**Kick-off: small guarded camera drone with headlights**

Our customer hires out camera drones with pilots to film crews working in tunnels, warehouses and sets. They need a cinewhoop: a four-propeller FPV drone with guarded blades that can fly close to people and light its own way. They will take 100 a year and do their own repairs on location.

What it must do:

- Take off below 250 g, battery included, to stay in the lightest class.
- Fit a case pocket of 220 x 220 x 110 mm, ready to fly.
- Fly for 0.08 h (4.8 minutes) per charge at 11.1 V, drawing 60 W on average. The crews' chargers have XT30 plugs.
- Give full thrust of at least twice the weight.
- Carry the crews' own camera: 20 mm wide, 20.5 mm high, two M2 threads in each side, 16 mm apart. Its view must set by hand from level to at least 25° up.
- Throw at least 150 lm forward in total.
- Survive 20 N in each of three cases without breaking: a hand pressing down on the guard, a hard landing on one corner, and a rearward knock on the nose.

Use is indoors, dry and dusty, at 5 to 35 °C. When a craft is lost behind scenery, the crew must find it by ear. They must also see at a glance which way it points. The hire firm's look is a red, angular body with see-through details.

A propeller must come off on location with nothing else dismantled. A laptop must connect by micro-USB without opening the craft.

Cost aim: 450 euros for parts and assembly, and no more than 2,000 euros of tooling for the whole product. Expect small changes after the first season. Processes and suppliers are open.

---

Positions are from the craft's centre and the floor: x to the left, y rearward, z up.

### What 250 g and a 220 mm pocket leave

The design mass is 213 g, or 2.09 N. A cautious sum of all pieces comes to 244 g, so every bracket has to earn its place.

The pocket and the power limit settle the propeller. For equal thrust, hover power goes as 1/diameter.

| Propeller | Width or power | Verdict |
|---|---|---|
| 102 mm | two guards of about 114 mm make 228 mm | too wide |
| 76 mm | 196 mm wide, 60 W expected | chosen |
| 63.5 mm | 60 x 76/63.5 = 72 W | over the power limit |

The motors stand 108 mm apart across and 94 mm along. At 94 mm across, the front blade circles would leave only 2 x (47 - 38) = 18 mm between them, and a body round the 20 mm camera would cover part of the blades. At 108 mm they leave 32 mm.

### Thrust, torque and current

At 21,000 rpm (350 rev/s), with an assumed thrust coefficient of 0.32, one rotor lifts 0.32 x 1.2 x 350² x 0.076⁴ = 1.57 N. Four lift 6.3 N, which is 3.0 times 213 g or 2.6 times 244 g. The coefficient is the least certain number here. At 0.13 the four would lift only 0.26 kg.

| Per rotor | Needed | Available |
|---|---|---|
| Torque in hover | about 6 mN m | 10 mN m lasting |
| Torque at full thrust | about 17 mN m | 17 mN m peak |
| Current at full thrust | 17/2.5 = 6.8 A | motor 8 A, controller 15 A |

The 1106 motors of 3,800 rpm/V drive the propellers directly; a reducer would add mass for torque we don't need. At full thrust the four draw up to 27 A and the electronics 0.8 A, within the 30 A that an XT30 takes in short bursts.

A pack of 11.1 V and 0.65 Ah holds 7.2 Wh. The flight takes 60 x 0.08 = 4.8 Wh, two thirds of it.

### A frame that keeps blades off rings

The tip gap is 2.5 mm, so stiffness matters more than strength. The frame is an H of narrow bars, 4 mm deep; its cross bars are also 4 mm wide. A flat bar 8 x 2 has the same mass but a quarter of the bending stiffness, since depth counts cubed. A nylon frame would be some forty times softer for the same section.

For 20 N under one foot, suppose the whole moment reaches the middle of the cross bar. Then 20 x 54 = 1,080 N mm acts on 3.2 x 4 mm of metal beside the spacer's hole, which gives 127 MPa. The near rail, 2.5 x 4 mm, could at worst take 20 x 66.75/25.5 = 52 N over 47 mm, or about 370 MPa. 7075-T6 yields near 500 MPa. The motor should rise about 1.2 mm, bringing the blades 0.5 mm nearer the ring.

The battery hangs under this frame. On the roof its 57 g would pull on a 1 mm printed shell. Below, it needs feet of 20 mm, which leave 3.5 mm under the strap.

### Guard and deck as one piece

Separate rings would need joints at their most loaded places. One piece makes all four rings and the deck that carries the bodywork. Where they stand free, the rings are solid, 3.5 x 5.5 mm. Alone they would end at 43.5 mm, 2.5 mm below the top of the blades, so a rim 1.2 mm thick lifts them to 47.5 mm. The webs between them are hollow, with a 0.9 mm skin and, except over the boards, a 0.8 mm floor. Four 15 mm spacers hold it to the frame, and each lamp pod bridges a side spacer to back up the narrow neck there.

The tooling limit decides the process. A mould for a piece 196 mm wide would spend the 2,000 euros alone. Nylon powder printing needs no tool, makes the hollow webs and accepts next season's changes. It asks for windows in the floor to let the powder out.

### Where the headlights can go

Beside the camera there is no room: at the front motors' line the blade circles leave only 2 x (54 - 38) = 32 mm. The lamps therefore sit on pods between the front and rear propellers, 87 mm apart. They overhang the front blades, about 2 mm above them.

Each lamp runs one LED at 205 mA and about 0.55 W, for an expected 100 lm. The aluminium barrel is both body and heat sink.

### A camera that holds its angle

One screw a side would leave only friction against a knock. Here the lower screw is the pivot and the upper one runs in an arc slot 16 mm away. The slot's ends stop the camera at 0 and 30°.

A 20 N knock at the top of the hood may overcome the clamping and swing the camera to its upper stop. There the lever is 29 mm, so the two upper screws take 20 x 29/16 = 36 N. On 2 x 1.8 mm of nylon each, that is 5 MPa.

### Aerials, fins and the lost craft

An upright antenna on the canopy's shelf would reach 43.5 + 33 + 1.8 + 21 + 16 = 115 mm, over the pocket's 110. The two antennas lean back instead, 23° above level. The tail carries the receiver's aerial and a buzzer. Three clear fins show the heading; the dorsal one sets the height at 97 mm.

### Materials and processes

| Pieces | Material | Process |
|---|---|---|
| Base plate | aluminium 7075-T6 | milled in one set-up, anodised |
| Guard, canopy, pods, tail bracket, feet | PA12 | powder printed, painted |
| Hood, antenna holder, buzzer housing | PA12, black | powder printed |
| Pod fins | clear resin | resin printed |
| Dorsal fin, lamp lenses | acrylic | laser cut |
| Lamp barrels, bezels, reflectors | aluminium 6061-T6 | turned |
| Battery pad | EPDM rubber | laser cut |
| Flight, USB, lamp driver and LED boards | FR4 | etched and placed |

Motors, propellers, speed controller, radios, battery and fasteners are bought.

### Wiring and order of assembly

Motor wires run along the cross bars under ties. The speed controller lies lowest and the flight board above it, both on silicone grommets. No two sockets on the flight board have the same number of ways, so leads can't be swapped.

1. Motors and feet go on the frame, then the boards, whose lower leads are plugged while they lie open.
2. Spacers and guard follow, then the video transmitter, lamp driver and receiver on the deck.
3. Tail and USB board share two screws. The upright plugs are then reached through the deck.
4. Pods with their lamps go on, and last the canopy with camera and antennas, screwed from below.
5. Propellers and battery come at the end.

For a change on location, a front propeller is turned until the lamp passes between two blades. A rear one lifts off and slides outward. The USB socket opens at the guard's rear edge.

### Check against the brief

| Target | Verdict |
|---|---|
| Below 250 g | 213 g by design, 244 g by cautious sum; to be weighed |
| 220 x 220 x 110 mm | met: 196 x 183 x 97 |
| 0.08 h at 60 W, 11.1 V, XT30 | XT30 fitted, energy suffices; power to be tested |
| Thrust twice the weight | 2.6 to 3.0 expected; to be tested first |
| Camera fit, 25° tilt | met: 0 to 30° |
| 150 lm | about 200 expected from the LEDs, before losses in reflector and lens; to be tested |
| 20 N landing on one corner | met for strength when straight up: at worst about 370 MPa in the frame, 2.5 MPa at the foot's tip; a slanting landing is to be tested |
| 20 N on the guard | up to about 30 MPa expected in nylon good for about 45; to be tested |
| 20 N on the nose | 5 MPa at the slot ends; whole path to be tested |
| Guarded blades close to people | missed: a hand can reach them at the webs |
| Dry, dusty, 5 to 35 °C | not shown: dust, heat under the canopy and a cold pack to be tested |
| Repairs on location | not shown: motor wires are soldered under the flight board; a crew has to try it |
| Red, angular, see-through details | met: red faceted body, three clear fins |
| Finding by ear, visible heading | buzzer and fins fitted; to be tested |
| Propeller change, USB access | met |
| 450 euros | not costed; parts and assembly to be quoted for 100 a year |
| 2,000 euros of tooling | not costed; no piece needs a mould, but fixtures and stencils need quotes |

The slender rings leave a hazard open. Without its rim, one would bend by an estimated 14 mm under a 20 N hand, and a sideways push near 31 N would close the tip gap. The rim stiffens the ring, by how much isn't worked out, but a bend of 1.5 mm already brings its top down to the 46 mm that the blades reach. That hand could still follow it down onto turning blades. The webs at the nose, tail and sides have no rim and end at 43.5 mm, so a hand there can touch the blades without bending anything. The crews' instructions therefore have the motors stopped before anyone takes hold of the craft. That doesn't protect people it flies past. Before release the rims must run on across the webs up to the bodywork, and the rimmed ring must be shown to bend less than 1.5 mm. The 2 mm under the lamps and the 1.8 mm between pods and rear blades are tight too: a hard landing takes up to 1.2 mm of the first, and the blades' own bending at full thrust has yet to be worked out. The motors have no seals, so dust will wear their bearings; a dust run must set when to change them.

design.py (build123d, millimetres) builds the pieces and their assembly, and ends with product, the parts list, where each made piece names the folder of its shop programs. Its other words: bodies: what moves as one, the first standing still; joins: how the copies of a body hold; joints: a tree, each at 0 in the pose drawn; holds_by: the pair that keeps a setting, or hand, or load; flexible: thin and springy; stops: copies that meet at the end of a range; cables: drawn only; order: each copy with the way it comes from, and how far; show: about six seconds of the product at work; in_place: wound, tied or threaded where it sits; yearly: how many are made in a year; spec: the ratings, loads, sizes and flows of such a product; drives: what moves each axis; balances: it walks, flies, swims or balances. Part 1 of 2:

FILE: design.py
"""FPV cinewhoop quadcopter with headlights. The nose points to -y, the craft's left side to +x."""

import math

from build123d import *


# Layout
MOTOR_X, MOTOR_Y = 54, 47
PLATE_Z, PLATE_T, SEAT_T = 20, 4, 2  # underside of the base plate, depth of its bars, thickness of its seats
PLATE_TOP, SEAT_Z = PLATE_Z + PLATE_T, PLATE_Z + SEAT_T
SPACER_L, SPACER_D, SPACER_PILOT = 15, 4.5, 1  # the spacers stand in sockets of the guard
GUARD_H, GUARD_SEAT = 5.5, 2  # the seats lie under the heads of sunk screws
GUARD_Z = PLATE_TOP + SPACER_L - SPACER_PILOT
DECK_Z = GUARD_Z + GUARD_H  # the guard's top is the deck; heights called H stand on it
WALL = 1
FIT = 0.2  # play a side between printed pieces

# M2 fasteners
M2, M2_PITCH, M2_HEAD, M2_HEAD_H, M2_KEY = 2, 0.4, 3.8, 2, 1.5
M2_CLEAR, M2_PRINTED, M2_ROOM = 2.2, 2.4, 4.4  # drilled hole, printed hole, room for head and key
INSERT_D, INSERT_L, INSERT_HOLE_L, BOSS_D = 3, 3, 4.5, 6.4

# Where the screws stand
WING_X, STACK_HOLES = 36, 25.5
SPACERS = [(0, -MOTOR_Y), (0, MOTOR_Y), (-WING_X, 0), (WING_X, 0)]
CANOPY_SCREWS = [(side * x, y) for x, y in ((6.5, -41), (16.4, 20.5)) for side in (1, -1)]
POD_SCREWS = [(27, 0), (59, 1)]  # each pod bridges a spacer, and so backs the guard's neck
TAIL_SCREWS = [(-8.5, 73.5), (8.5, 73.5)]

# Base plate. 20 N on one foot lifts its motor 1.2 mm and brings the blades 0.5 nearer the ring; the bars ring from 240 Hz, above hover
BAR_W, RAIL_W, MOTOR_PAD_D, MOTOR_SEAT_D, PLATE_FILLET = 4, 2.5, 14, 16, 2
RAIL_X, BRACE_W, STACK_BOSS_D, SPACER_BOSS_D = STACK_HOLES / 2, 2, 4.6, 5.4
SADDLE_Y, SADDLE_W, TONGUE_END = 28, 2.5, 64.5  # they carry the capacitor and the battery socket
SADDLE_SEAT, SADDLE_PAD, TONGUE_SEAT_Y, TONGUE_PAD_L = (20, 8), (3, 7), 51, 8
STRAP_W, STRAP_T = 15, 1
TIE_W, TIE_T, TIE_X = 2.5, 1, 24.5

# Motor 1106: four M2 on a 9 mm circle below, T-mount (1.5 mm shaft, two M2 holes 5 mm apart) above
MOTOR_PCD, MOTOR_RELIEF, PROP_HOLES, SHAFT_D = 9, 4, 5, 1.5
MOTOR_BASE_D, MOTOR_BASE_H, MOTOR_H = 13.6, 2.4, 15.5
STATOR_D, STATOR_H, STATOR_Z, TEETH, MAGNETS = 11, 6, 3.6, 9, 12
TUBE_D, BEARING_D, BEARING_H, BEARING_Z = 4.8, 4, 2, (0.9, 7.9)
FLUX_D, FLUX_T, MAGNET_T, AIR_GAP = 13.4, 0.35, 0.7, 0.15
BELL_D, BELL_TOP_D, BELL_Z = 14.2, 8.8, 5.5

# Propeller. Rows: radius, lead of the leading and trailing edge, their heights, thickness
PROP_D, BLADES, HUB_D, HUB_H, HUB_RECESS = 76, 5, 9.4, 9.5, 2
BLADE_ROWS = [(4.3, 1.4, -1.1, 8.2, 1.6, 1.2), (8, 5, -2.2, 8.6, 1.1, 1.1), (13, 8, -2.6, 8.5, 0.8, 1), (20, 8.3, -3.4, 7.8, 1.8, 0.9), (28, 6.8, -3.9, 7, 3.2, 0.7), (38.5, 4, -4, 6.3, 4.4, 0.5)]
ROTORS = {"front left": (1, -1, 37), "front right": (-1, -1, 143), "rear right": (-1, 1, 146), "rear left": (1, 1, 34)}  # side, end, angle of a blade

# Foot
FOOT_FLANGE_T = 1.7
FOOT_PROFILE = [(6, FOOT_FLANGE_T), (4.8, 6), (3.8, 12), (2.8, PLATE_Z - 1.6), (1.6, PLATE_Z)]  # radius, depth under the plate

# Guard. 20 N on the far side of a ring would bend it 14 mm without its rim; the necks then carry 20 MPa, and 30 at the edge of a screw's seat
RING_IN, RING_OUT, RING_EDGE, RING_BLEND = 40.5, 44, 0.7, 28
RIM_T, RIM_H, RIM_END = 1.2, 4, (27, 19)  # it lifts the rings' free parts 1.5 above the blades, and slopes up from this x and y
GUARD_WALL, GUARD_SKIN, GUARD_FLOOR, HOLLOW_END = 1, 0.9, 0.8, (25, 17)  # past this x and y the rings are solid
WAIST_X, NOSE_Y, TAIL_Y = 82.5, -78, 79
WAIST_R = ((WAIST_X - MOTOR_X) ** 2 + MOTOR_Y ** 2 - RING_OUT ** 2) / (2 * (RING_OUT + MOTOR_X - WAIST_X))  # tangent to both rings
CHIN_X, CHIN_STEP_X, CHIN_OUT_X, CHIN_Y, CHIN_STEP_Y, CHIN_H = 9, 11.5, 21, -81.5, -79.5, 3.5
NOTCH_Y, LIP_X, LIP_Y, LIP_H = -72, 6.5, -76, 2  # the recess between the chin's prongs, and the lip in it
NOTCH_R = 2  # the recess's inner corners, under the hood
BAY_X, BAY_Y, BAY_FLANGE = 23, 36, 4.5  # the guard has no floor over the boards
FINGER_D, SOCKET_BOSS_D = 14, 7
DECK_WINDOWS = [(0, -24, 12, 22), (0, 0, 8, 16), (0, 29, 8, 26)]  # x, y, width, length
FLOOR_WINDOWS = [(0, -67, 4.4, 4.4), (0, 74.5, 11, 7), (-77, 2, 4.4, 4.4), (77, 2, 4.4, 4.4)]  # they let the powder out, away from the necks
STUD_AT, STUD_D, POCKET_H = (79, -7), 2.6, 1.2
POCKETS = [[(74, -3), (81, -3), (81, -9.5), (79, -9.5)], [(9, -65.5), (13.5, -65.5), (14, -68), (11, -71), (9, -71)]]  # round the stud, and ahead of the canopy's foot

# Canopy. Rows: y, half width, height of the shoulder, crease (x, H), edge of the roof (x, H)
ROOF_H, SHELF_H, NOSE_X, FLANK_X = 35.5, 33, 13.4, 21.5
HULL = [(-73, NOSE_X, 30.5, (11, 33.6), (6.5, ROOF_H)),
        (-42, NOSE_X, 30.5, (10.5, 33.2), (6, ROOF_H)),
        (-24, 16, 29.5, (14.5, 31.5), (8.5, ROOF_H)),
        (-11.5, FLANK_X, 27.5, (21, 28.5), (10.5, ROOF_H)),
        (10, FLANK_X, 26, (19, 31.5), (15.5, SHELF_H)),
        (18, 20.5, 25.5, (19, 31.8), (16.5, SHELF_H)),
        (26, 18.3, 22, (18, 26), (15, 27.5))]
ARCH = [(-65, 0), (-71.7, 3.5), (-70.3, 17.5), (-66.3, 24.7), (-60.5, 31.5), (-58.5, 36)]  # front edge: y, H
RIBS, RIB_Y, RIB_PITCH, RIB_T, RIB_H, RIB_TOP_X, SPINE_X = 11, -38, 2.5, 1.1, 37.5, (6.2, 19), 2.6
GRILLE_X, GRILLE_Y, GRILLE_H, GRILLE_SLOTS, GRILLE_SLOT_W = 10.8, (-10.5, -5.5, -4.3, 8), 37, 8, 1.3
VENTS = [(-38.5, -32, 8, 27), (-28.5, -21.5, 5.5, 27)]  # y from, y to, H from, H to
KNOB_Y, KNOB_D = 13.2, 6.5
LAMP_WIRE_H, POD_DOOR_W, POD_DOOR_H, POD_DOOR_R = 9, 14, 22, 4  # the lamp wires pass a doorway behind each pod

# Camera, 20 mm wide with two M2 holes a side, 16 mm apart
PIVOT_Y, PIVOT_H, CAMERA_HOLES, TILT = -60, 7.5, 16, 30
CAMERA_W, CAMERA_H, CAMERA_FRONT, CAMERA_BACK, LENS_D, LENS_FRONT = 20, 20.5, -10, 6, 17.5, -15.5
DIMPLE_Y, DIMPLE_D, DIMPLE_DEPTH, LENS_NOTCH_ANGLE = -1, 2.4, 0.4, -58  # a dimple in its top, and a notch in the rim of its lens
CHEEK_IN, CHEEK_SEAT, CHEEK_OUT, LUG_R = 11.9, 13.7, 16, 5.2
HOOD_HALF, HOOD_FLARE, HOOD_MOUTH, HOOD_FRONT, HOOD_BACK = 11.7, -16.5, 14, -22, -7
HOOD_WINDOW_W, HOOD_WINDOW_Y = 13, -14
HOOD_THROAT = HOOD_WINDOW_Y - WALL  # a full wall stands between the windows and the throat
EAR_ROOT, EAR_AT, EAR_Y = 9.8, 17.4, -24
EAR_ROWS = [(0, 6, 2.6), (0.45, 3.8, 2.4), (0.85, 2.4, 1.9), (1, 1.2, 1)]  # part of its length, half width, half thickness

# Lamp pod. Outlines (x, H) of its front and rear, and its plan
POD_X, POD_TIP, POD_FACE_T, POD_EDGE = FLANK_X + FIT, 68, 1.2, 0.6
POD_FRONT = [(POD_TIP, 2.5), (49, 21.5), (33, 25), (POD_X, 27.3)]
POD_REAR = [(POD_TIP, 2.5), (49, 19.5), (33, 27), (POD_X, 27.3)]
POD_PLAN = [(POD_X, -10), (POD_TIP, -2.4), (POD_TIP, 6), (POD_X, 9.5)]
POD_TAB = [(POD_TIP - 1, -2.4), (80.5, -2), (80.5, 7), (POD_TIP - 1, 5.5)]
POD_PANELS = [[(51, 2), (65, 2), (54, 13), (54, 8)], [(24, 2), (35, 2), (32.5, 9), (32.5, 16), (36, 22), (24, 24.5)]]
POD_FIN_AT, POD_FIN_LEAN, POD_FIN_FOOT_D, POD_FIN_PEG = (30.5, -0.5, 26.3), 10, 13, 4
POD_FIN_CANT, POD_FIN_T = 40, 2.4
POD_FIN_OUTLINE = [(-7, 0), (5.5, 0), (13.5, 12.5), (12, 14)]  # y, span

# Lamp, along its own z from its seat in the pod
LAMP_X, LAMP_H, LAMP_SEAT_Y = 43.5, 12.5, -4.5
BARREL_D, BARREL_L, BARREL_BORE, BARREL_FLOOR = 17, 9, 15, 2.8
LAMP_THREAD, LAMP_PITCH, LAMP_THREAD_L = 18, 0.5, 3
LAMP_SCREW_X, LAMP_WIRE_Y, LAMP_WIRE_D, LAMP_WALL = 4.5, 5.2, 3, 2.4  # the wires' solder joints stand clear of the reflector's neck
LED_BOARD_D, LED_BOARD_T, THERMAL_PAD_T = 14.6, 0.8, 0.3
LED_BOARD_Z = BARREL_FLOOR + THERMAL_PAD_T
GLASS_D, GLASS_T, REFLECTOR_Z, REFLECTOR_FLANGE = 17.2, 1, 9.3, 0.8
REFLECTOR_THROAT, REFLECTOR_MOUTH, REFLECTOR_NECK, REFLECTOR_BODY = 6, 15.6, 7.6, BARREL_BORE - 0.2
BEZEL_D, BEZEL_MOUTH, BEZEL_LIP, BEZEL_L = 19.4, 16.2, 0.7, 5.5
GLASS_Z = REFLECTOR_Z + REFLECTOR_FLANGE
REFLECTOR_L = GLASS_Z - LED_BOARD_Z - LED_BOARD_T
REFLECTOR_INSIDE = [(REFLECTOR_THROAT / 2, 0), (REFLECTOR_THROAT / 2, 1.6), (5, 3.2), (6.4, REFLECTOR_L - 1), (REFLECTOR_MOUTH / 2, REFLECTOR_L)]  # radius, z
REFLECTOR_OUTSIDE = [(GLASS_D / 2, REFLECTOR_L), (GLASS_D / 2, REFLECTOR_L - REFLECTOR_FLANGE), (REFLECTOR_BODY / 2, REFLECTOR_L - REFLECTOR_FLANGE),
                     (REFLECTOR_BODY / 2, 3.5), (REFLECTOR_NECK / 2, 1), (REFLECTOR_NECK / 2, 0)]

# Dorsal fin: y, H
FIN_T, FIN_TAB = 2.5, (-34, -18, 2)
FIN = [(-45.5, ROOF_H), (-12, ROOF_H), (-12, 40.5), (-2.4, 52), (-5.6, 53.5)]

# Antennas and their holder
HOLDER_SCREW_X, HOLDER_T, HOLDER_NOTCH = 12, 1.8, (13.2, 17, 25)  # the notch: half width, y, H
HOOK_T, HOOK_L, LINTEL_T = 1.5, 2, 4  # its hook, and the beam in the canopy that this grips
COLLAR_AT, ANTENNA_SPLAY, ANTENNA_RISE = (16.4, 41, 40.3), 24, 23
SLEEVE_L, SLEEVE_D, SLEEVE_FACETS, STEM_D, STEM_L = 21, (9.6, 7.4), 6, 3, 16
HEAD_D, HEAD_L = (14.5, 11), 16

# Tail bracket: y, H
TAIL_X, TAIL_TOP, TAIL_END, TAIL_WALL = 12, 10.5, 77, 1
TAIL_SIDE = [(23, 0), (TAIL_END, 0), (TAIL_END, TAIL_TOP), (55, TAIL_TOP), (29, 20), (23, 20)]
HOOK_H = TAIL_SIDE[-1][1] + 1.5 * FIT
DOORWAY_H = HOOK_H + HOOK_T + FIT
POST_X, POST_Y, POST_H = (7, 13), 69.5, 16
ARM_X, AERIAL_Y, AERIAL_H, AERIAL_HUB_D, AERIAL_D, AERIAL_L = (6.5, 11.5), 89, 22, 6.6, 1.6, 40
BUZZER_Y, BUZZER_D, BUZZER_H, HOUSING_W, HOUSING_SPIGOT = 65, 6.5, 3.5, 9.8, 8.6
HOUSING_SIDE = [(-5, 0), (5, 0), (6.5, 6), (5, 11), (0.5, 11), (-2.5, 8.5)]

# Boards
GROMMET_D, GROMMET_WAIST, GROMMET_LIP, SLEEVE_H = 4.4, 3, 1.25, 3  # the lips are 1.5 high when free; squeezed, they keep the screws' tips inside the plate, off the pack
BOARD_T, ESC_W, FLIGHT_W = 1.2, 32, 36
GROMMET_H = BOARD_T + 2 * GROMMET_LIP
ESC_Z = PLATE_TOP + SLEEVE_H + GROMMET_LIP
FLIGHT_Z = ESC_Z + GROMMET_H + SLEEVE_H
PLUG_X, PLUG_Y, UPRIGHT_H = 14.2, 4, 4.25  # the four upright JST SH sockets of the flight board
WIDE_PLUG_Y, VIDEO_WAYS = -4.5, 6  # the one for the transmitter; no two sockets of the board have the same number of ways
POST_HIGH, THIN_BOARD_T = 3, 1
VIDEO_HOLES, VIDEO_W, VIDEO_Y = 20, 26, -24  # between the vents, ahead of the plugs
VIDEO_PLUG_Y, VIDEO_COAX_X = VIDEO_W / 2 - 2.5, 6
DRIVER_W, DRIVER_L, DRIVER_Y, DRIVER_HOLES = 21, 24, 31, [(-7.3, -2), (7.3, 8.8)]
DRIVER_PLUG_X = 6.5
LAMP_LEAD_TWIST = (-180, -180, -150, -90, -30, 0)  # half a turn brings pin 1 of the flight board's socket to pin 1 of the driver's
USB_W, USB_L = 24, 17  # under the tail, with the socket's mouth at the guard's rear edge
USB_Y = TAIL_Y - USB_L / 2
RECEIVER_Y, RECEIVER = 60.5, (11, 18, 3.2)

# Battery. The thickest pack for these feet is 16 mm; the strap laps on its side, not under it
BATTERY, BATTERY_Y, PAD, PAD_RIM = (31, 62, 14.5), 0, (29, 60, 1), 3
BATTERY_Z = PLATE_Z - PAD[2] - BATTERY[2]
XT30_W, XT30_H, XT30_L, XT30_GRIP, XT30_Y = 10.2, 5.2, 9, 7, 65.5
XT30_CUP_L = 3  # the socket's solder cups, in shrink sleeves, stand clear of the plate
BALANCE_PLUG, BALANCE_PITCH = (4.1, 7.7, 12.4), 2.5  # JST XH, 4 ways
CAPACITOR_D, CAPACITOR_L = 8, 11.5
CAPACITOR_Y = SADDLE_Y - CAPACITOR_L / 2

LOW = (Align.CENTER, Align.CENTER, Align.MIN)
HIGH = (Align.CENTER, Align.CENTER, Align.MAX)
SIDES = (1, -1)


def both_sides(half):
    """A closed outline from its half on the +x side."""
    return [*half, *[(-x, y) for x, y in reversed(half)]]


def square(pitch):
    return [(x * pitch / 2, y * pitch / 2) for x in SIDES for y in SIDES]


def polar(radius, angle):
    return radius * math.cos(math.radians(angle)), radius * math.sin(math.radians(angle))


def across(y):
    """The upright plane across the craft at y: x and height."""
    return Plane.XZ.offset(-y)


def outline(plane, points):
    """A polygon on a plane, whichever way round its corners are listed."""
    turning = sum(a[0] * b[1] - b[0] * a[1] for a, b in zip(points, [*points[1:], points[0]]))
    with BuildSketch(plane) as sketch:
        Polygon(*(points if turning > 0 else points[::-1]), align=None)
    return sketch.sketch


def turned(points):
    """A body of revolution about z from (radius, z) corners."""
    with BuildPart() as body:
        revolve(outline(Plane.XZ, points), Axis.Z)
    return body.part


MOTORS = [(side * MOTOR_X, end * MOTOR_Y) for side, end, _ in ROTORS.values()]
MOTOR_HOLES = [polar(MOTOR_PCD / 2, 45 + 90 * k) for k in range(4)]
BOTH_POD_SCREWS = [(side * x, y) for side in SIDES for x, y in POD_SCREWS]
SOCKET_TIE_Y = XT30_Y - XT30_L / 2 - 0.5
VIDEO_SCREWS = [(x, VIDEO_Y + y) for x, y in square(VIDEO_HOLES)]
USB_HOLES = [(x, y - USB_Y) for x, y in TAIL_SCREWS]
DRIVER_SCREWS = [(x, DRIVER_Y + y) for x, y in DRIVER_HOLES]


# ---------------------------------------------------------------- frame

def make_base_plate():
    """H-shaped frame of deep, narrow bars, underside on z = 0."""
    with BuildPart() as plate:
        with BuildSketch():
            with Locations((0, MOTOR_Y), (0, -MOTOR_Y)):
                Rectangle(2 * MOTOR_X, BAR_W)
            with Locations(MOTORS):
                Circle(MOTOR_PAD_D / 2)
            with Locations((RAIL_X, 0), (-RAIL_X, 0)):
                Rectangle(RAIL_W, 2 * MOTOR_Y)
            with Locations((0, RAIL_X), (0, -RAIL_X)):  # braces, and a wing to each side spacer
                Rectangle(STACK_HOLES, BRACE_W)
            for x, y in square(STACK_HOLES):
                reach = math.copysign(WING_X, x) - x
                with Locations((x + reach / 2, y / 2)):
                    Rectangle(math.hypot(reach, y), BRACE_W, rotation=math.degrees(math.atan2(-y, reach)))
            with Locations(square(STACK_HOLES)):
                Circle(STACK_BOSS_D / 2)
            with Locations(SPACERS):
                Circle(SPACER_BOSS_D / 2)
            with Locations((0, SADDLE_Y)):
                Rectangle(STACK_HOLES, SADDLE_W)
                Rectangle(*SADDLE_PAD)
            with Locations((0, (MOTOR_Y + TONGUE_END) / 2)):
                Rectangle(BAR_W, TONGUE_END - MOTOR_Y)
            with Locations((0, TONGUE_END - TONGUE_PAD_L / 2)):
                RectangleRounded(XT30_W, TONGUE_PAD_L, 1)
            offset(amount=PLATE_FILLET)  # out and back rounds every inside corner
            offset(amount=-PLATE_FILLET)
        extrude(amount=PLATE_T)
        with BuildSketch(Plane.XY.offset(SEAT_T)):
            with Locations(MOTORS):
                Circle(MOTOR_SEAT_D / 2)
            with Locations((0, SADDLE_Y)):
                Rectangle(*SADDLE_SEAT)
            with Locations((0, TONGUE_SEAT_Y)):
                Rectangle(2 * XT30_W, TONGUE_END - MOTOR_Y, align=(Align.CENTER, Align.MIN))
        extrude(amount=PLATE_T, mode=Mode.SUBTRACT)
        with Locations(MOTORS):
            Hole(MOTOR_RELIEF / 2)
            with Locations(MOTOR_HOLES):
                Hole(M2_CLEAR / 2)
        with Locations(SPACERS):
            Hole(M2_CLEAR / 2)
        with Locations(square(STACK_HOLES)):
            Hole(M2 / 2)
    return plate.part


def make_foot():
    """Hangs from z = 0 under a motor; the flutes give the key its way to the motor's screws."""
    with BuildPart() as foot:
        add(turned([(0, -FOOT_FLANGE_T), *[(r, -depth) for r, depth in FOOT_PROFILE], (0, -PLATE_Z)]))
        with Locations(MOTOR_HOLES):
            Cylinder(M2_ROOM / 2, PLATE_Z, align=HIGH, mode=Mode.SUBTRACT)
        Cylinder(MOTOR_PAD_D / 2, FOOT_FLANGE_T, align=HIGH)
        with Locations(MOTOR_HOLES):
            Cylinder(M2_PRINTED / 2, FOOT_FLANGE_T, align=HIGH, mode=Mode.SUBTRACT)
        Cylinder(MOTOR_RELIEF / 2 - FIT, 1.2, align=LOW)  # pilot
        chamfer(foot.edges().group_by(Axis.Z)[-1], 0.3)
    return foot.part


def guard_plan(inset):
    """The outline round all four rings, drawn in by inset."""
    waist = (WAIST_X + WAIST_R, 0)
    touch = Vector(MOTOR_X, MOTOR_Y) + (Vector(waist) - Vector(MOTOR_X, MOTOR_Y)).normalized() * (RING_OUT - inset)
    with BuildSketch() as plan:
        with BuildLine():
            front, rear = NOSE_Y + inset, TAIL_Y - inset
            front_x, rear_x = (MOTOR_X - math.sqrt((RING_OUT - inset) ** 2 - (abs(y) - MOTOR_Y) ** 2) for y in (front, rear))
            Polyline((0, NOTCH_Y + inset), (CHIN_X + inset, NOTCH_Y + inset), (CHIN_X + inset, front), (front_x, front))
            ThreePointArc((front_x, front), (MOTOR_X, -MOTOR_Y - RING_OUT + inset), (touch.X, -touch.Y))
            ThreePointArc((touch.X, -touch.Y), (WAIST_X - inset, 0), (touch.X, touch.Y))
            ThreePointArc((touch.X, touch.Y), (MOTOR_X, MOTOR_Y + RING_OUT - inset), (rear_x, rear))
            Line((rear_x, rear), (0, rear))
            mirror(about=Plane.YZ)
        make_face()
        fillet([v for v in plan.vertices() if min(abs(abs(v.X) - front_x), abs(abs(v.X) - rear_x)) < 0.01], RING_BLEND + inset)
        fillet([v for v in plan.vertices() if abs(v.Y - NOTCH_Y - inset) < 0.01 and abs(v.X) > LIP_X], NOTCH_R + inset)
    return plan.sketch


def windows(plane, rows):
    with BuildSketch(plane) as openings:
        for x, y, width, length in rows:
            with Locations((x, y)):
                RectangleRounded(width, length, 2)
    return openings.sketch


def make_guard():
    """Four solid rings and the hollow webs between them, in one piece. Its top carries the bodywork; its underside lies on z = 0."""
    sunk_screws = [*BOTH_POD_SCREWS, *CANOPY_SCREWS]
    pockets = [[(side * x, y) for x, y in pocket] for pocket in POCKETS for side in SIDES]
    deck = Plane.XY.offset(GUARD_H)
    with BuildSketch() as hollow:
        add(guard_plan(GUARD_WALL))
        with Locations(MOTORS):
            Circle(RING_IN + GUARD_WALL, mode=Mode.SUBTRACT)
        for x, y in square(2):
            with Locations((x * (HOLLOW_END[0] + RING_OUT), y * (HOLLOW_END[1] + RING_OUT))):
                Rectangle(2 * RING_OUT, 2 * RING_OUT, mode=Mode.SUBTRACT)
        with Locations(SPACERS):
            Circle(SOCKET_BOSS_D / 2, mode=Mode.SUBTRACT)
        with Locations(sunk_screws):
            Circle(BOSS_D / 2, mode=Mode.SUBTRACT)
        with Locations(TAIL_SCREWS):
            Circle(M2_ROOM / 2, mode=Mode.SUBTRACT)
        for pocket in pockets:
            offset(outline(Plane.XY, pocket), GUARD_FLOOR, kind=Kind.INTERSECTION, mode=Mode.SUBTRACT)
    with BuildPart() as rim:
        with BuildSketch(deck.offset(-RING_EDGE / 2)):
            with Locations(MOTORS):
                Circle((RING_IN + RING_OUT + RIM_T) / 2)
                Circle((RING_IN + RING_OUT - RIM_T) / 2, mode=Mode.SUBTRACT)
        extrude(amount=RIM_H + RING_EDGE / 2)
        for plane, end in zip((Plane.XZ, Plane.YZ), RIM_END):
            extrude(outline(plane, both_sides([(end - 1, GUARD_H - 1), (end + RIM_H + 1, GUARD_H + RIM_H + 1)])), 100, both=True, mode=Mode.SUBTRACT)
    with BuildPart() as guard:
        with BuildSketch():
            add(guard_plan(0))
            with Locations(MOTORS):
                Circle(RING_IN, mode=Mode.SUBTRACT)
        extrude(amount=GUARD_H)
        chamfer(guard.edges().group_by(Axis.Z)[-1], RING_EDGE)
        extrude(Plane.XY.offset(GUARD_FLOOR) * hollow.sketch, GUARD_H - GUARD_FLOOR - GUARD_SKIN, mode=Mode.SUBTRACT)
        with BuildSketch():
            Rectangle(2 * BAY_X, 2 * BAY_Y)
            with Locations(MOTORS):
                Circle(RING_IN + BAY_FLANGE, mode=Mode.SUBTRACT)
            with Locations(CANOPY_SCREWS):
                Circle(BOSS_D / 2 + GUARD_WALL / 2, mode=Mode.SUBTRACT)
            add(windows(Plane.XY, FLOOR_WINDOWS))
        extrude(amount=GUARD_FLOOR, mode=Mode.SUBTRACT)
        with BuildSketch(deck):
            add(windows(Plane.XY, DECK_WINDOWS))
            with Locations((PLUG_X, 0), (-PLUG_X, 0)):  # a finger's way to the flight board's plugs
                SlotCenterToCenter(2 * PLUG_Y, FINGER_D, rotation=90)
        extrude(amount=-GUARD_SKIN, mode=Mode.SUBTRACT)

        extrude(outline(deck.offset(-1.7), both_sides([(LIP_X - 2, LIP_Y), (LIP_X, LIP_Y + 2), (LIP_X, NOTCH_Y + 0.3)])), -LIP_H)
        for side in SIDES:  # stepped chin bumper
            chin = [(CHIN_X, NOSE_Y + 0.3), (CHIN_X, CHIN_Y), (CHIN_STEP_X, CHIN_Y), (CHIN_STEP_X, CHIN_STEP_Y), (CHIN_OUT_X, CHIN_STEP_Y), (CHIN_OUT_X, NOSE_Y + 0.3)]
            extrude(outline(deck.offset(-POCKET_H), [(side * x, y) for x, y in chin]), -CHIN_H)
        for pocket in pockets:
            extrude(outline(deck, pocket), -POCKET_H, mode=Mode.SUBTRACT)
        with Locations([(side * STUD_AT[0], STUD_AT[1], GUARD_H - POCKET_H) for side in SIDES]):
            Cone(STUD_D / 2, STUD_D / 3, 2 * POCKET_H, align=LOW)

        add(rim.part)
        with Locations(deck), Locations(*VIDEO_SCREWS, *DRIVER_SCREWS):  # posts for the boards
            Cylinder(BOSS_D / 2, POST_HIGH, align=LOW)
            Hole(INSERT_D / 2, INSERT_HOLE_L)
        with Locations(SPACERS):
            Cone(SPACER_D / 2 + 2 * FIT, SPACER_D / 2 + FIT / 2, SPACER_PILOT, align=LOW, mode=Mode.SUBTRACT)
        with Locations(sunk_screws):
            Cylinder(M2_ROOM / 2, GUARD_H - GUARD_SEAT, align=LOW, mode=Mode.SUBTRACT)
        with Locations(*SPACERS, *sunk_screws, *TAIL_SCREWS):
            Hole(M2_PRINTED / 2)
    return guard.part


# ---------------------------------------------------------------- bodywork

def hull_section(row, wall=0, shift=0):
    y, half, shoulder, crease, roof = row
    with BuildSketch(across(y + shift)) as section:
        Polygon(*both_sides([(half, -3), (half, shoulder), crease, roof]), align=None)
        if wall:
            offset(amount=-wall, kind=Kind.INTERSECTION)
    return section.sketch


def shoulder_at(y):
    """Half width and height of the canopy's shoulder."""
    a, b = next(pair for pair in zip(HULL, HULL[1:]) if pair[1][0] >= y)
    part = (y - a[0]) / (b[0] - a[0])
    return a[1] + part * (b[1] - a[1]), a[2] + part * (b[2] - a[2])


def rib_section(y):
    half, shoulder = shoulder_at(y)
    top = RIB_TOP_X[0] + (RIB_TOP_X[1] - RIB_TOP_X[0]) * (y - RIB_Y) / ((RIBS - 1) * RIB_PITCH)
    return outline(across(y), both_sides([(half - 0.2, shoulder - 1), (half - 0.2, shoulder + 0.6), (top + 0.4, RIB_H - 0.8), (top - 0.8, RIB_H)]))


def tilt_track(plane, width):
    """The way of the camera's upper screw about the pivot."""
    with BuildSketch(plane) as track:
        with BuildLine(mode=Mode.PRIVATE):
            arc = CenterArc((PIVOT_Y, PIVOT_H), CAMERA_HOLES, 90 - TILT, TILT)
        SlotArc(arc, width)
    return track.sketch


def cheek(side):
    """The lug outside the nose and the pads inside it, between which the camera's screws clamp."""
    inside = Plane.YZ.offset(side * CHEEK_IN)
    with BuildPart() as lug:
        wall = Plane.YZ.offset(side * (NOSE_X - 0.4))
        with BuildSketch(wall):
            add(tilt_track(Plane.XY, 2 * LUG_R))
            with Locations((PIVOT_Y, PIVOT_H)):
                Circle(LUG_R)
            add(outline(Plane.XY, [(PIVOT_Y + y, PIVOT_H + h) for y, h in ((-3.5, 2), (3.5, 1), (5, 6), (10.5, 10.5), (-3.5, 14), (-2, 8))]))
        extrude(amount=side * (CHEEK_OUT - NOSE_X + 0.4))
        chamfer(lug.faces().sort_by(Axis.X)[-1 if side > 0 else 0].edges(), 0.9)
        extrude(tilt_track(inside, 5.5), 0.6, dir=(side, 0, 0))
        with BuildSketch(inside):
            with Locations((PIVOT_Y, PIVOT_H)):
                Circle(3.5)
        extrude(amount=side * 0.6)
    return lug.part


def make_canopy():
    """Faceted shell over camera and boards; it stands on z = 0."""
    first_rib, last_rib = RIB_Y - RIB_T / 2, RIB_Y + (RIBS - 1) * RIB_PITCH + RIB_T / 2
    rear = HULL[-1][0]
    with BuildPart() as canopy:
        loft([hull_section(row) for row in HULL], ruled=True)
        loft([rib_section(y) for y in (first_rib, HULL[2][0], last_rib)], ruled=True)
        with Locations((0, (last_rib + GRILLE_Y[-1] + 1.2) / 2, GRILLE_H)):
            Box(2 * GRILLE_X, GRILLE_Y[-1] + 1.2 - last_rib, 5, align=HIGH)
        for side in SIDES:  # wedge from the cheek to the ribs, and a gill behind each vent
            wedge = [outline(across(y), [(side * x, h) for x, h in points]) for y, points in
                     ((-57, [(13, 26), (15.2, 28), (13, 30.6)]), (-39, [(13.2, 29.2), (14.3, 29.8), (13.2, 30.3)]))]
            loft(wedge)
            for _, y, low, high in VENTS:
                gill = [(shoulder_at(y)[0] - 0.5, y), (shoulder_at(y)[0] + 1.2, y + 0.4), (shoulder_at(y + 3.2)[0] - 0.2, y + 3.2)]
                extrude(outline(Plane.XY.offset(low), [(side * x, along) for x, along in gill]), high - low)
        with Locations((0, KNOB_Y, SHELF_H - 0.5)):
            Cone(KNOB_D / 2, KNOB_D / 2 - 0.9, 4, align=LOW)

        loft([*[hull_section(row, WALL) for row in HULL[:-1]], hull_section(HULL[-1], WALL + 0.6, -WALL)], ruled=True, mode=Mode.SUBTRACT)
        extrude(outline(Plane.YZ, [*ARCH, (ARCH[-1][0], 45), (-80, 45), (-80, -5), (40, -5), (40, 0)]), 30, both=True, mode=Mode.SUBTRACT)

        for k in range(RIBS - 1):  # slots between the ribs
            y = RIB_Y + (k + 0.5) * RIB_PITCH
            with Locations([(side * (SPINE_X + 12), y, shoulder_at(y)[1] - 0.4) for side in SIDES]):
                Box(24, RIB_PITCH - RIB_T, 12, align=LOW, mode=Mode.SUBTRACT)
        for start, end in (GRILLE_Y[:2], GRILLE_Y[2:]):
            with Locations((0, (start + end) / 2, GRILLE_H)), GridLocations(2.5, 0, GRILLE_SLOTS, 1):
                Box(GRILLE_SLOT_W, end - start, 8, align=HIGH, mode=Mode.SUBTRACT)
        with BuildSketch(Plane.YZ):
            for start, end, low, high in VENTS:
                with Locations(((start + end) / 2 - 0.2, (low + high) / 2)):
                    RectangleRounded(end - start - 1, high - low - 0.6, 0.8)
            RectangleRounded(POD_DOOR_W, 2 * POD_DOOR_H, POD_DOOR_R)  # open below, to drop over the lamp wires
        extrude(amount=30, both=True, mode=Mode.SUBTRACT)

        with Locations((0, FIN[1][0] + FIT, ROOF_H)):  # groove and slot for the fin
            Box(FIN_T + 2 * FIT, 28, 5, align=(Align.CENTER, Align.MAX, Align.MIN), mode=Mode.SUBTRACT)
        with Locations((0, (FIN_TAB[0] + FIN_TAB[1]) / 2, ROOF_H)):
            Box(FIN_T + 2 * FIT, FIN_TAB[1] - FIN_TAB[0] + 2 * FIT, 6, mode=Mode.SUBTRACT)
        with Locations((0, -MOTOR_Y - 1, ROOF_H)):
            Hole(1, 3)

        with Locations([(side * HOLDER_SCREW_X, KNOB_Y, SHELF_H - 0.6) for side in SIDES]):
            Cylinder(BOSS_D / 2, 3, align=HIGH)
        with Locations([(side * HOLDER_SCREW_X, KNOB_Y, SHELF_H) for side in SIDES]):
            Hole(INSERT_D / 2, 5)
        with Locations((0, HOLDER_NOTCH[1], HOLDER_NOTCH[2])):
            Box(2 * HOLDER_NOTCH[0], 15, 15, align=(Align.CENTER, Align.MIN, Align.MIN), mode=Mode.SUBTRACT)
        with Locations((0, rear, 0)):  # doorway over the tail
            Box(2 * (TAIL_X + FIT), 6, DOORWAY_H, align=LOW, mode=Mode.SUBTRACT)
        with Locations((0, rear - LINTEL_T / 2 - 0.3, DOORWAY_H)):
            Box(2 * HOLDER_NOTCH[0] + 5, LINTEL_T, HOLDER_NOTCH[2] - DOORWAY_H, align=LOW)

        for side in SIDES:
            add(cheek(side))
            seat = Plane.YZ.offset(side * CHEEK_SEAT)
            extrude(tilt_track(seat, 5.2), 5, dir=(side, 0, 0), mode=Mode.SUBTRACT)
            with BuildSketch(seat):
                with Locations((PIVOT_Y, PIVOT_H)):
                    Circle(M2_ROOM / 2)
            extrude(amount=side * 5, mode=Mode.SUBTRACT)
        with BuildSketch(Plane.YZ):
            add(tilt_track(Plane.XY, M2_PRINTED))
            with Locations((PIVOT_Y, PIVOT_H)):
                Circle(M2_PRINTED / 2)
        extrude(amount=CHEEK_OUT, both=True, mode=Mode.SUBTRACT)

        with BuildSketch():  # bosses with webs to the wall
            for x, y in CANOPY_SCREWS:
                wall = math.copysign(shoulder_at(y)[0] - 0.7, x)
                with Locations((x, y)):
                    Circle(BOSS_D / 2)
                with Locations(((x + wall) / 2, y)):
                    Rectangle(abs(wall - x), 3)
        extrude(amount=INSERT_HOLE_L + 1)
        with Locations(CANOPY_SCREWS):
            Hole(INSERT_D / 2, INSERT_HOLE_L)
    return canopy.part


def pod_body(wall):
    """The pod's outside, or with a wall its room, which is open below and toward the canopy."""
    sections = []
    for y, points in ((POD_PLAN[0][1] - 0.5, POD_FRONT), (POD_PLAN[-1][1] + 0.5, POD_REAR)):
        with BuildSketch(across(y)) as section:
            Polygon((POD_TIP, -3), *points, (POD_X - 3, points[-1][1]), (POD_X - 3, -3), align=None)
            if wall:
                offset(amount=-wall, kind=Kind.INTERSECTION)
        sections.append(section.sketch)
    front, front_tip, rear_tip, rear = POD_PLAN
    face = POD_FACE_T if wall else 0
    plan = [(x + more, y + inward) for (x, y), more, inward in ((front, 0, face), (front_tip, 0.1, face), (rear_tip, 0.1, -wall), (rear, 0, -wall))]
    with BuildPart() as body:
        loft(sections, ruled=True)
        extrude(outline(Plane.XY, plan), 40, mode=Mode.INTERSECT)
    return body.part


def pod_fin_seat(side):
    """Where a pod's fin stands."""
    return Pos(side * POD_FIN_AT[0], *POD_FIN_AT[1:]) * Rot(0, side * POD_FIN_LEAN, 0)


def make_left_pod():
    """The shoulder that carries a headlight; it stands on z = 0."""
    lamp = Plane(origin=(LAMP_X, LAMP_SEAT_Y, LAMP_H), x_dir=(1, 0, 0), z_dir=(0, -1, 0))
    with BuildPart() as room:
        add(pod_body(WALL))
        with Locations(lamp.offset(-LAMP_WALL)):  # wall behind the lamp
            Cylinder(BARREL_D / 2 + 1.2, 8, align=LOW, mode=Mode.SUBTRACT)
        with Locations(pod_fin_seat(1) * Pos(0, 0, -2.5)):
            Cylinder(POD_FIN_FOOT_D / 2 + 0.6, 8, align=LOW, mode=Mode.SUBTRACT)
        with Locations(POD_SCREWS):
            Cylinder(BOSS_D / 2, INSERT_HOLE_L + 1, align=LOW, mode=Mode.SUBTRACT)
        with Locations([(x, y + 5) for x, y in POD_SCREWS]):
            Box(2, 10, INSERT_HOLE_L + 1, align=LOW, mode=Mode.SUBTRACT)
    front = Plane(origin=(*POD_PLAN[0], 0), x_dir=Vector(POD_PLAN[1]) - Vector(POD_PLAN[0]), z_dir=(Vector(POD_PLAN[1]) - Vector(POD_PLAN[0])).cross(Vector(0, 0, 1)))
    with BuildPart() as pod:
        add(pod_body(0))
        chamfer([e for e in pod.faces().sort_by(Axis.Y)[0].edges() if e.bounding_box().min.Z > 1], POD_EDGE)
        with Locations(pod_fin_seat(1)):
            Cylinder(POD_FIN_FOOT_D / 2 + 0.3, 2, align=HIGH)
        add(room.part, mode=Mode.SUBTRACT)
        extrude(outline(Plane.XY, POD_TAB), 1)
        for panel in POD_PANELS:
            extrude(outline(front, [(x - POD_X, h) for x, h in panel]), 0.35, both=True, mode=Mode.SUBTRACT)
        with Locations(pod_fin_seat(1)):
            Cylinder(POD_FIN_FOOT_D / 2 + 0.4, 4, align=LOW, mode=Mode.SUBTRACT)
            Box(POD_FIN_PEG + 2 * FIT, 1.5 * POD_FIN_PEG + 2 * FIT, 7, mode=Mode.SUBTRACT)
        with Locations(lamp):
            Cylinder(BARREL_D / 2 + FIT, 8, align=LOW, mode=Mode.SUBTRACT)
            with Locations((LAMP_SCREW_X, 0), (-LAMP_SCREW_X, 0)):
                Hole(M2_PRINTED / 2, 3)
            with Locations((0, LAMP_WIRE_Y), (0, -LAMP_WIRE_Y)):
                Hole(LAMP_WIRE_D / 2, 3)
        with Locations(lamp.offset(-LAMP_WALL - 1)), Locations((LAMP_SCREW_X, 0), (-LAMP_SCREW_X, 0)):  # for screws and key
            Cylinder(M2_ROOM / 2, 15, align=HIGH, mode=Mode.SUBTRACT)
        with Locations(POD_SCREWS):
            Hole(INSERT_D / 2, INSERT_HOLE_L)
    return pod.part


def make_right_pod():
    with BuildPart() as pod:
        add(mirror(make_left_pod(), Plane.YZ, mode=Mode.PRIVATE))
    return pod.part


def make_left_pod_fin():
    """Clear fin on a round foot, which stands on z = 0."""
    with BuildPart() as blade:
        canted = Plane(origin=(-3, 0, 0.4), x_dir=(0, 1, 0), z_dir=(math.cos(math.radians(POD_FIN_CANT)), 0, -math.sin(math.radians(POD_FIN_CANT))))
        extrude(outline(canted, POD_FIN_OUTLINE), POD_FIN_T / 2, both=True)
        split(bisect_by=Plane.XY.offset(0.2))
        add(turned([(0, 0), (POD_FIN_FOOT_D / 2, 0), (POD_FIN_FOOT_D / 2, 1), (POD_FIN_FOOT_D / 2 - 1.5, 2.2), (0, 2.6)]))
        Box(POD_FIN_PEG, 1.5 * POD_FIN_PEG, 2.2, align=HIGH)
        chamfer(blade.edges().group_by(Axis.Z)[0], 0.3)
    return blade.part


def make_right_pod_fin():
    with BuildPart() as blade:
        add(mirror(make_left_pod_fin(), Plane.YZ, mode=Mode.PRIVATE))
    return blade.part


def make_dorsal_fin():
    """Flat as it is cut: x runs along the craft, y up from the deck."""
    start, end, depth = FIN_TAB
    with BuildPart() as fin:
        tab = [(start, ROOF_H), (start, ROOF_H - depth), (end, ROOF_H - depth), (end, ROOF_H)]
        extrude(outline(Plane.XY, [FIN[0], *tab, *FIN[1:]]), FIN_T)
    return fin.part


def antenna_seat(side):
    """The end of a sleeve, with z along the antenna."""
    level, up = polar(1, ANTENNA_RISE)
    back, out = polar(level, ANTENNA_SPLAY)
    return Plane(origin=(side * COLLAR_AT[0], *COLLAR_AT[1:]), x_dir=(back, -side * out, 0), z_dir=(side * out, back, up))


def make_antenna_holder():
    """A V of two faceted sleeves on a yoke, which is screwed to the canopy's shelf; a hook under the rear wall holds it down."""
    half, front, low = HOLDER_NOTCH[0] - FIT, HOLDER_NOTCH[1] + FIT, HOLDER_NOTCH[2] + FIT
    with BuildPart() as holder:
        for side in SIDES:
            for size, depth in zip(SLEEVE_D, (SLEEVE_L, 0)):
                with BuildSketch(antenna_seat(side).offset(-depth)):
                    RegularPolygon(size / 2, SLEEVE_FACETS)
            loft()
        with BuildSketch(Plane.YZ):
            Polygon((front, low), (HULL[-1][0] + 1, low), (HULL[-1][0] + 1, 30), (23, SHELF_H + 1), (front, SHELF_H + 1), align=None)
        extrude(amount=half, both=True)
        back = HULL[-1][0] + FIT
        hook = [(back - HOOK_L, HOOK_H), (back + HOOK_T, HOOK_H), (back + HOOK_T, low + 2), (back, low + 3), (back, HOOK_H + HOOK_T), (back - HOOK_L, HOOK_H + HOOK_T)]
        extrude(outline(Plane.YZ, hook), TAIL_X - 2, both=True)
        with BuildSketch(Plane.XY.offset(SHELF_H)):
            with Locations([(side * HOLDER_SCREW_X, KNOB_Y) for side in SIDES]):
                Circle(3.5)
            Polygon(*both_sides([(KNOB_D / 2 + 1, KNOB_Y + 3.6), (HOLDER_SCREW_X - 3, KNOB_Y - 1), (HOLDER_SCREW_X + 3.3, KNOB_Y + 1), (half - 1, 21.5)]), align=None)
        extrude(amount=HOLDER_T)
        with Locations([(side * HOLDER_SCREW_X, KNOB_Y, SHELF_H) for side in SIDES]):
            Hole(M2_PRINTED / 2, 4)
        for side in SIDES:
            with Locations(antenna_seat(side)):
                Hole(STEM_D / 2 + FIT, SLEEVE_L + 8)
        with Locations((0, front, low + 1.2)):  # hollow toward the canopy
            Box(2 * half - 2.4, 12, SHELF_H - low - 1.8, align=LOW, mode=Mode.SUBTRACT)
    return holder.part


def make_tail_bracket():
    """Cover over receiver and lamp driver, with two arms for the T aerial; it stands on z = 0."""
    with BuildPart() as tail:
        extrude(outline(Plane.YZ, TAIL_SIDE), TAIL_X, both=True)
        ridges = [e for e in tail.edges() if abs(e.center().X) > TAIL_X - 0.1 and e.bounding_box().min.Z > 1]
        chamfer(ridges, 0.7)
        for side in SIDES:
            post = [(POST_X[0], POST_Y), (POST_X[1] - 3.5, POST_Y), (POST_X[1], POST_Y + 4.5), (POST_X[1], TAIL_END + 1), (POST_X[0], TAIL_END + 1)]
            extrude(outline(Plane.XY, [(side * x, y) for x, y in post]), POST_H)
            with BuildSketch(Plane.YZ.offset(side * ARM_X[0])):
                Polygon((POST_Y + 3, POST_H - 3), (TAIL_END, POST_H - 4), (AERIAL_Y + 1, AERIAL_H - 2.8), (AERIAL_Y - 2, AERIAL_H + 1), (POST_Y + 4, POST_H + 0.5), align=None)
                with Locations((AERIAL_Y, AERIAL_H)):
                    Circle(AERIAL_HUB_D / 2)
            extrude(amount=side * (ARM_X[1] - ARM_X[0]))
        room = [(y - 1 if y < 25 else min(y, TAIL_END - TAIL_WALL), h - TAIL_WALL) for y, h in TAIL_SIDE]
        extrude(outline(Plane.YZ, room), TAIL_X - TAIL_WALL, both=True, mode=Mode.SUBTRACT)
        with BuildSketch(Plane.YZ):  # the aerial goes in from behind
            SlotCenterPoint((AERIAL_Y + 2.5, AERIAL_H), (AERIAL_Y, AERIAL_H), AERIAL_D + 2 * FIT)
        extrude(amount=POST_X[1], both=True, mode=Mode.SUBTRACT)
        with Locations(TAIL_SCREWS):
            Cylinder(BOSS_D / 2, INSERT_HOLE_L + 1, align=LOW)
            Hole(INSERT_D / 2, INSERT_HOLE_L)
        with Locations((0, BUZZER_Y, TAIL_TOP)):
            Box(HOUSING_SPIGOT + 2 * FIT, HOUSING_SPIGOT + 2 * FIT, 4, mode=Mode.SUBTRACT)
        with Locations((0, TAIL_END, 0)):  # for the aerial's lead
            Box(4, 4, TAIL_TOP - 3, align=LOW, mode=Mode.SUBTRACT)
    return tail.part


def make_buzzer_housing():
    """Stands on z = 0, with a square spigot below."""
    with BuildPart() as housing:
        extrude(outline(Plane.YZ, HOUSING_SIDE), HOUSING_W / 2, both=True)
        chamfer([e for e in housing.edges() if abs(e.center().X) > HOUSING_W / 2 - 0.1 and e.center().Z > 1], 0.8)
        Box(HOUSING_SPIGOT, HOUSING_SPIGOT, WALL, align=HIGH)
        with Locations((0, 0, BUZZER_H - WALL)):
            Cylinder(BUZZER_D / 2 + FIT, BUZZER_H, align=HIGH, mode=Mode.SUBTRACT)
        with Locations((0, 1, BUZZER_H - WALL)):  # sound chamber and its mouth
            Cylinder(2.6, 5, align=LOW, mode=Mode.SUBTRACT)
        with Locations((0, 5, 5.5)):
            Box(3, 8, 2.5, mode=Mode.SUBTRACT)
    return housing.part


def make_hood():
    """Flared bumper and cradle of the camera, about the middle between the camera's screws."""
    with BuildPart() as hood:
        for y, wide, high, radius in ((HOOD_BACK, CHEEK_IN, HOOD_HALF, 1.8), (HOOD_FLARE, CHEEK_IN, HOOD_HALF, 1.8), (HOOD_FRONT, HOOD_MOUTH, HOOD_MOUTH, 2.4)):
            with BuildSketch(across(y)):
                RectangleRounded(2 * wide, 2 * high, radius)
        loft(ruled=True)
        fillet(hood.edges().group_by(Axis.Y)[0], 0.7)
        for x, z in square(2):  # an ear at each corner
            root, tip = Vector(x * EAR_ROOT, HOOD_FRONT + 2.4, z * EAR_ROOT), Vector(x * EAR_AT, EAR_Y, z * EAR_AT)
            with Locations(Plane(origin=root, x_dir=(x, 0, -z), z_dir=tip - root)):
                add(ear((tip - root).length))
        for side in SIDES:  # side plates
            with BuildSketch(Plane.YZ.offset(side * CHEEK_IN)), Locations((HOOD_BACK / 2 + 0.5, 0)):
                RectangleRounded(7 - HOOD_BACK, CAMERA_H + 1, 2)
            extrude(amount=-side * (CHEEK_IN - CAMERA_W / 2 - FIT / 2))
        for y, half, radius in ((HOOD_THROAT, 9.8, 1.5), (HOOD_FRONT + 1.5, 11.3, 1.2), (HOOD_FRONT - 0.1, 12.2, 1.2), (HOOD_FRONT - 5, 14.5, 1.2)):
            with BuildSketch(across(y)):
                RectangleRounded(2 * half, 2 * half, radius)
        loft(ruled=True, mode=Mode.SUBTRACT)
        with BuildSketch(across(CAMERA_FRONT)):
            RectangleRounded(LENS_D + 1, LENS_D + 1, 6.5)
        extrude(amount=8, mode=Mode.SUBTRACT)
        with BuildSketch(across(CAMERA_FRONT)):
            RectangleRounded(CAMERA_W + 2 * FIT, CAMERA_H + 2 * FIT, 0.8)
        extrude(amount=CAMERA_FRONT - HOOD_BACK, mode=Mode.SUBTRACT)
        with Locations((0, HOOD_BACK, 0)):  # windows above and below
            Box(HOOD_WINDOW_W, 2 * (HOOD_BACK - HOOD_WINDOW_Y), 30, mode=Mode.SUBTRACT)
        with Locations(Plane.YZ), Locations((0, CAMERA_HOLES / 2), (0, -CAMERA_HOLES / 2)):
            Hole(M2_PRINTED / 2)
    return hood.part


def ear(length):
    """A blunt horn along z."""
    with BuildPart() as horn:
        for part, wide, thick in EAR_ROWS:
            with BuildSketch(Plane.XY.offset(part * length)):
                Ellipse(wide, thick)
        loft()
    return horn.part


# ---------------------------------------------------------------- lamps

def make_lamp_barrel():
    """Heat sink and body of a headlight; M18 x 0.5 at its mouth."""
    with BuildPart() as barrel:
        Cylinder(BARREL_D / 2, BARREL_L, align=LOW)
        chamfer(barrel.edges().group_by(Axis.Z)[0], 0.3)
        with Locations((0, 0, BARREL_L)):
            Cylinder(LAMP_THREAD / 2, LAMP_THREAD_L, align=HIGH)
        chamfer(barrel.edges().group_by(Axis.Z)[-1], 0.3)
        with Locations((0, 0, BARREL_FLOOR)):
            Cylinder(BARREL_BORE / 2, BARREL_L, align=LOW, mode=Mode.SUBTRACT)
        with Locations((LAMP_SCREW_X, 0), (-LAMP_SCREW_X, 0)):
            Hole(M2 / 2)
        with Locations((0, LAMP_WIRE_Y), (0, -LAMP_WIRE_Y)):
            Hole(LAMP_WIRE_D / 2)
    return barrel.part


def make_lamp_bezel():
    """Threaded ring that presses lens, reflector and LED board onto the barrel's floor; its front lies on z = 0."""
    with BuildPart() as bezel:
        Cylinder(BEZEL_D / 2, BEZEL_L, align=HIGH)
        chamfer(bezel.edges().group_by(Axis.Z)[-1], 0.4)
        Hole(BEZEL_MOUTH / 2)
        with Locations((0, 0, -BEZEL_LIP)):
            Cylinder(LAMP_THREAD / 2, BEZEL_L, align=HIGH, mode=Mode.SUBTRACT)
    return bezel.part


def make_reflector():
    """Stands on the LED board on z = 0, on a neck that keeps clear of the solder joints."""
    with BuildPart() as reflector:
        revolve(outline(Plane.XZ, REFLECTOR_INSIDE + REFLECTOR_OUTSIDE), Axis.Z)
    return reflector.part


def make_lamp_lens():
    with BuildPart() as lens:
        Cylinder(GLASS_D / 2, GLASS_T, align=LOW)
    return lens.part


# ---------------------------------------------------------------- boards

def make_led_board():
    with BuildPart() as board:
        Cylinder(LED_BOARD_D / 2, LED_BOARD_T, align=LOW)
    return board.part


def make_thermal_pad():
    with BuildPart() as pad:
        Cylinder(LED_BOARD_D / 2, THERMAL_PAD_T, align=LOW)
        with Locations((0, LAMP_WIRE_Y), (0, -LAMP_WIRE_Y)):
            Hole(LAMP_WIRE_D / 2)
    return pad.part


def make_flight_board():
    with BuildPart() as board:
        with BuildSketch():
            RectangleRounded(FLIGHT_W, FLIGHT_W, 3)
            with Locations(square(STACK_HOLES)):
                Circle(GROMMET_WAIST / 2, mode=Mode.SUBTRACT)
        extrude(amount=BOARD_T)
    return board.part

def make_lamp_driver():
    with BuildPart() as board:
        with BuildSketch():
            RectangleRounded(DRIVER_W, DRIVER_L, 1.5)
            with Locations(DRIVER_HOLES):
                Circle(M2_CLEAR / 2, mode=Mode.SUBTRACT)
        extrude(amount=THIN_BOARD_T)
    return board.part


def make_usb_board():
    with BuildPart() as board:
        with BuildSketch():
            RectangleRounded(USB_W, USB_L, 1.5)
            with Locations(USB_HOLES):
                Circle(M2_CLEAR / 2, mode=Mode.SUBTRACT)
        extrude(amount=THIN_BOARD_T)
    return board.part


def make_battery_pad():
    """A ladder that covers the rails and braces over the pack: it grips the pack and keeps it off the metal."""
    with BuildPart() as pad:
        with BuildSketch():
            RectangleRounded(PAD[0], PAD[1], 2)
            RectangleRounded(PAD[0] - 2 * PAD_RIM, PAD[1] - 2 * PAD_RIM, 2, mode=Mode.SUBTRACT)
            with Locations((0, RAIL_X), (0, -RAIL_X)):
                Rectangle(PAD[0], BRACE_W + 1)
        extrude(amount=PAD[2])
    return pad.part


# ---------------------------------------------------------------- bought: motor and propeller

def make_motor_base():
    with BuildPart() as base:
        with BuildSketch():
            Circle(MOTOR_BASE_D / 2)
            with PolarLocations(MOTOR_BASE_D / 2, 4):
                Circle(2.2, mode=Mode.SUBTRACT)
            with Locations(MOTOR_HOLES):
                Circle(M2 / 2, mode=Mode.SUBTRACT)
        extrude(amount=MOTOR_BASE_H)
        Cylinder(TUBE_D / 2, BEARING_Z[1] + BEARING_H, align=LOW)
        Hole(BEARING_D / 2 - 0.4)
        Hole(BEARING_D / 2, BEARING_Z[0] + BEARING_H)
        with Locations((0, 0, BEARING_Z[1])):
            Cylinder(BEARING_D / 2, BEARING_H, align=LOW, mode=Mode.SUBTRACT)
    return base.part


def stator_teeth():
    with BuildSketch() as teeth:
        Circle(STATOR_D / 2)
        Circle(STATOR_D / 2 - 0.4, mode=Mode.SUBTRACT)
        with PolarLocations(STATOR_D / 2, TEETH, 180 / TEETH):
            Rectangle(2, 0.9, mode=Mode.SUBTRACT)
        with PolarLocations(3.9, TEETH):
            Rectangle(2.7, 0.9)
        Circle(TUBE_D / 2 + 0.6)
        Circle(TUBE_D / 2, mode=Mode.SUBTRACT)
    return teeth.sketch


def make_motor_stator():
    with BuildPart() as stator:
        extrude(Plane.XY.offset(STATOR_Z) * stator_teeth(), STATOR_H)
    return stator.part


def make_motor_windings():
    with BuildPart() as windings:
        with Locations((0, 0, STATOR_Z + STATOR_H / 2)), PolarLocations(4.1, TEETH):
            Box(1.7, 2.1, STATOR_H + 1.4)
        fillet(windings.edges().filter_by(lambda e: abs(e.length - 1.7) < 0.01), 0.6)
        with Locations((0, 0, STATOR_Z - 0.6)):  # the links between the coils
            Cylinder(3.6, 0.4, align=LOW)
            Hole(TUBE_D / 2 + 0.3)
        add(make_motor_stator(), mode=Mode.SUBTRACT)
    return windings.part


def make_motor_bearing():
    """681X, 1.5 x 4 x 2, shielded."""
    with BuildPart() as bearing:
        add(turned([(SHAFT_D / 2, 0), (1.1, 0), (1.1, 0.15), (1.65, 0.15), (1.65, 0), (BEARING_D / 2, 0), (BEARING_D / 2, BEARING_H),
                    (1.65, BEARING_H), (1.65, BEARING_H - 0.15), (1.1, BEARING_H - 0.15), (1.1, BEARING_H), (SHAFT_D / 2, BEARING_H)]))
    return bearing.part


def make_motor_magnet_ring():
    with BuildPart() as ring:
        with BuildSketch(Plane.XY.offset(STATOR_Z - 0.2)):
            Circle(FLUX_D / 2)
            Circle(STATOR_D / 2 + AIR_GAP, mode=Mode.SUBTRACT)
            with PolarLocations(FLUX_D / 2 - FLUX_T - MAGNET_T, MAGNETS):
                Rectangle(2 * MAGNET_T, 0.6, mode=Mode.SUBTRACT)
        extrude(amount=STATOR_H + 0.2)
    return ring.part


def make_motor_bell():
    ring_top, hub = STATOR_Z + STATOR_H, BEARING_Z[1] + BEARING_H + 0.05
    with BuildPart() as bell:
        with BuildSketch(Plane.XZ):
            with BuildLine():
                ThreePointArc((BELL_D / 2, BELL_Z), (BELL_D / 2 - 0.25, ring_top), (BELL_TOP_D / 2 + 0.2, MOTOR_H - 0.8))
                Polyline((BELL_TOP_D / 2 + 0.2, MOTOR_H - 0.8), (BELL_TOP_D / 2 - 0.3, MOTOR_H), (SHAFT_D / 2, MOTOR_H), (SHAFT_D / 2, hub), (1.1, hub), (1.6, 12),
                         (4.8, 12), (FLUX_D / 2 - 0.7, ring_top), (FLUX_D / 2, ring_top), (FLUX_D / 2, BELL_Z), (BELL_D / 2, BELL_Z))
            make_face()
        revolve(axis=Axis.Z)
        with Locations((PROP_HOLES / 2, 0, MOTOR_H), (-PROP_HOLES / 2, 0, MOTOR_H)):
            Hole(M2 / 2, 3.6)
    return bell.part


def make_motor_shaft():
    """With its clip under the lower bearing."""
    with BuildPart() as shaft:
        with Locations((0, 0, 0.2)):
            Cylinder(SHAFT_D / 2, MOTOR_H + HUB_H - 1, align=LOW)
        chamfer(shaft.edges().group_by(Axis.Z)[-1], 0.3)
        with Locations((0, 0, BEARING_Z[0] - 0.05)):
            Cylinder(1.4, 0.3, align=HIGH)
    return shaft.part


def blade_section(radius, lead, trail, lead_z, trail_z, thick):
    """A cambered section of a blade that points along x and runs toward +y."""
    nose, tail = Vector(lead, lead_z), Vector(trail, trail_z)
    chord = nose - tail
    up = Vector(-chord.Y, chord.X).normalized()
    camber = min(0.04 * chord.length, radius / 20)
    with BuildSketch(Plane.YZ.offset(radius)) as section:
        with BuildLine():
            ends = [tail + up * 0.12, nose + up * 0.15, nose - up * 0.15, tail - up * 0.12]
            Spline(ends[0], tail + chord * 0.6 + up * (camber + thick / 2), ends[1])
            Line(ends[1], ends[2])
            Spline(ends[2], tail + chord * 0.6 + up * (camber - thick / 2), ends[3])
            Line(ends[3], ends[0])
        make_face()
    return section.sketch


def make_anticlockwise_propeller():
    with BuildPart() as blade:
        loft([blade_section(*row) for row in BLADE_ROWS])
        Cylinder(PROP_D / 2, 4 * HUB_H, mode=Mode.INTERSECT)
    with BuildPart() as propeller:
        Cylinder(HUB_D / 2, HUB_H, align=LOW)
        fillet(propeller.edges().group_by(Axis.Z)[-1], 0.25)
        with PolarLocations(0, BLADES):
            add(blade.part)
        with BuildSketch(Plane.XY.offset(HUB_H)):
            SlotCenterToCenter(PROP_HOLES, 3.7)
        extrude(amount=-HUB_RECESS, mode=Mode.SUBTRACT)
        Hole(SHAFT_D / 2)
        with Locations((PROP_HOLES / 2, 0), (-PROP_HOLES / 2, 0)):
            Hole(M2_CLEAR / 2)
    return propeller.part


def make_clockwise_propeller():
    with BuildPart() as propeller:
        add(mirror(make_anticlockwise_propeller(), Plane.XZ, mode=Mode.PRIVATE))
    return propeller.part
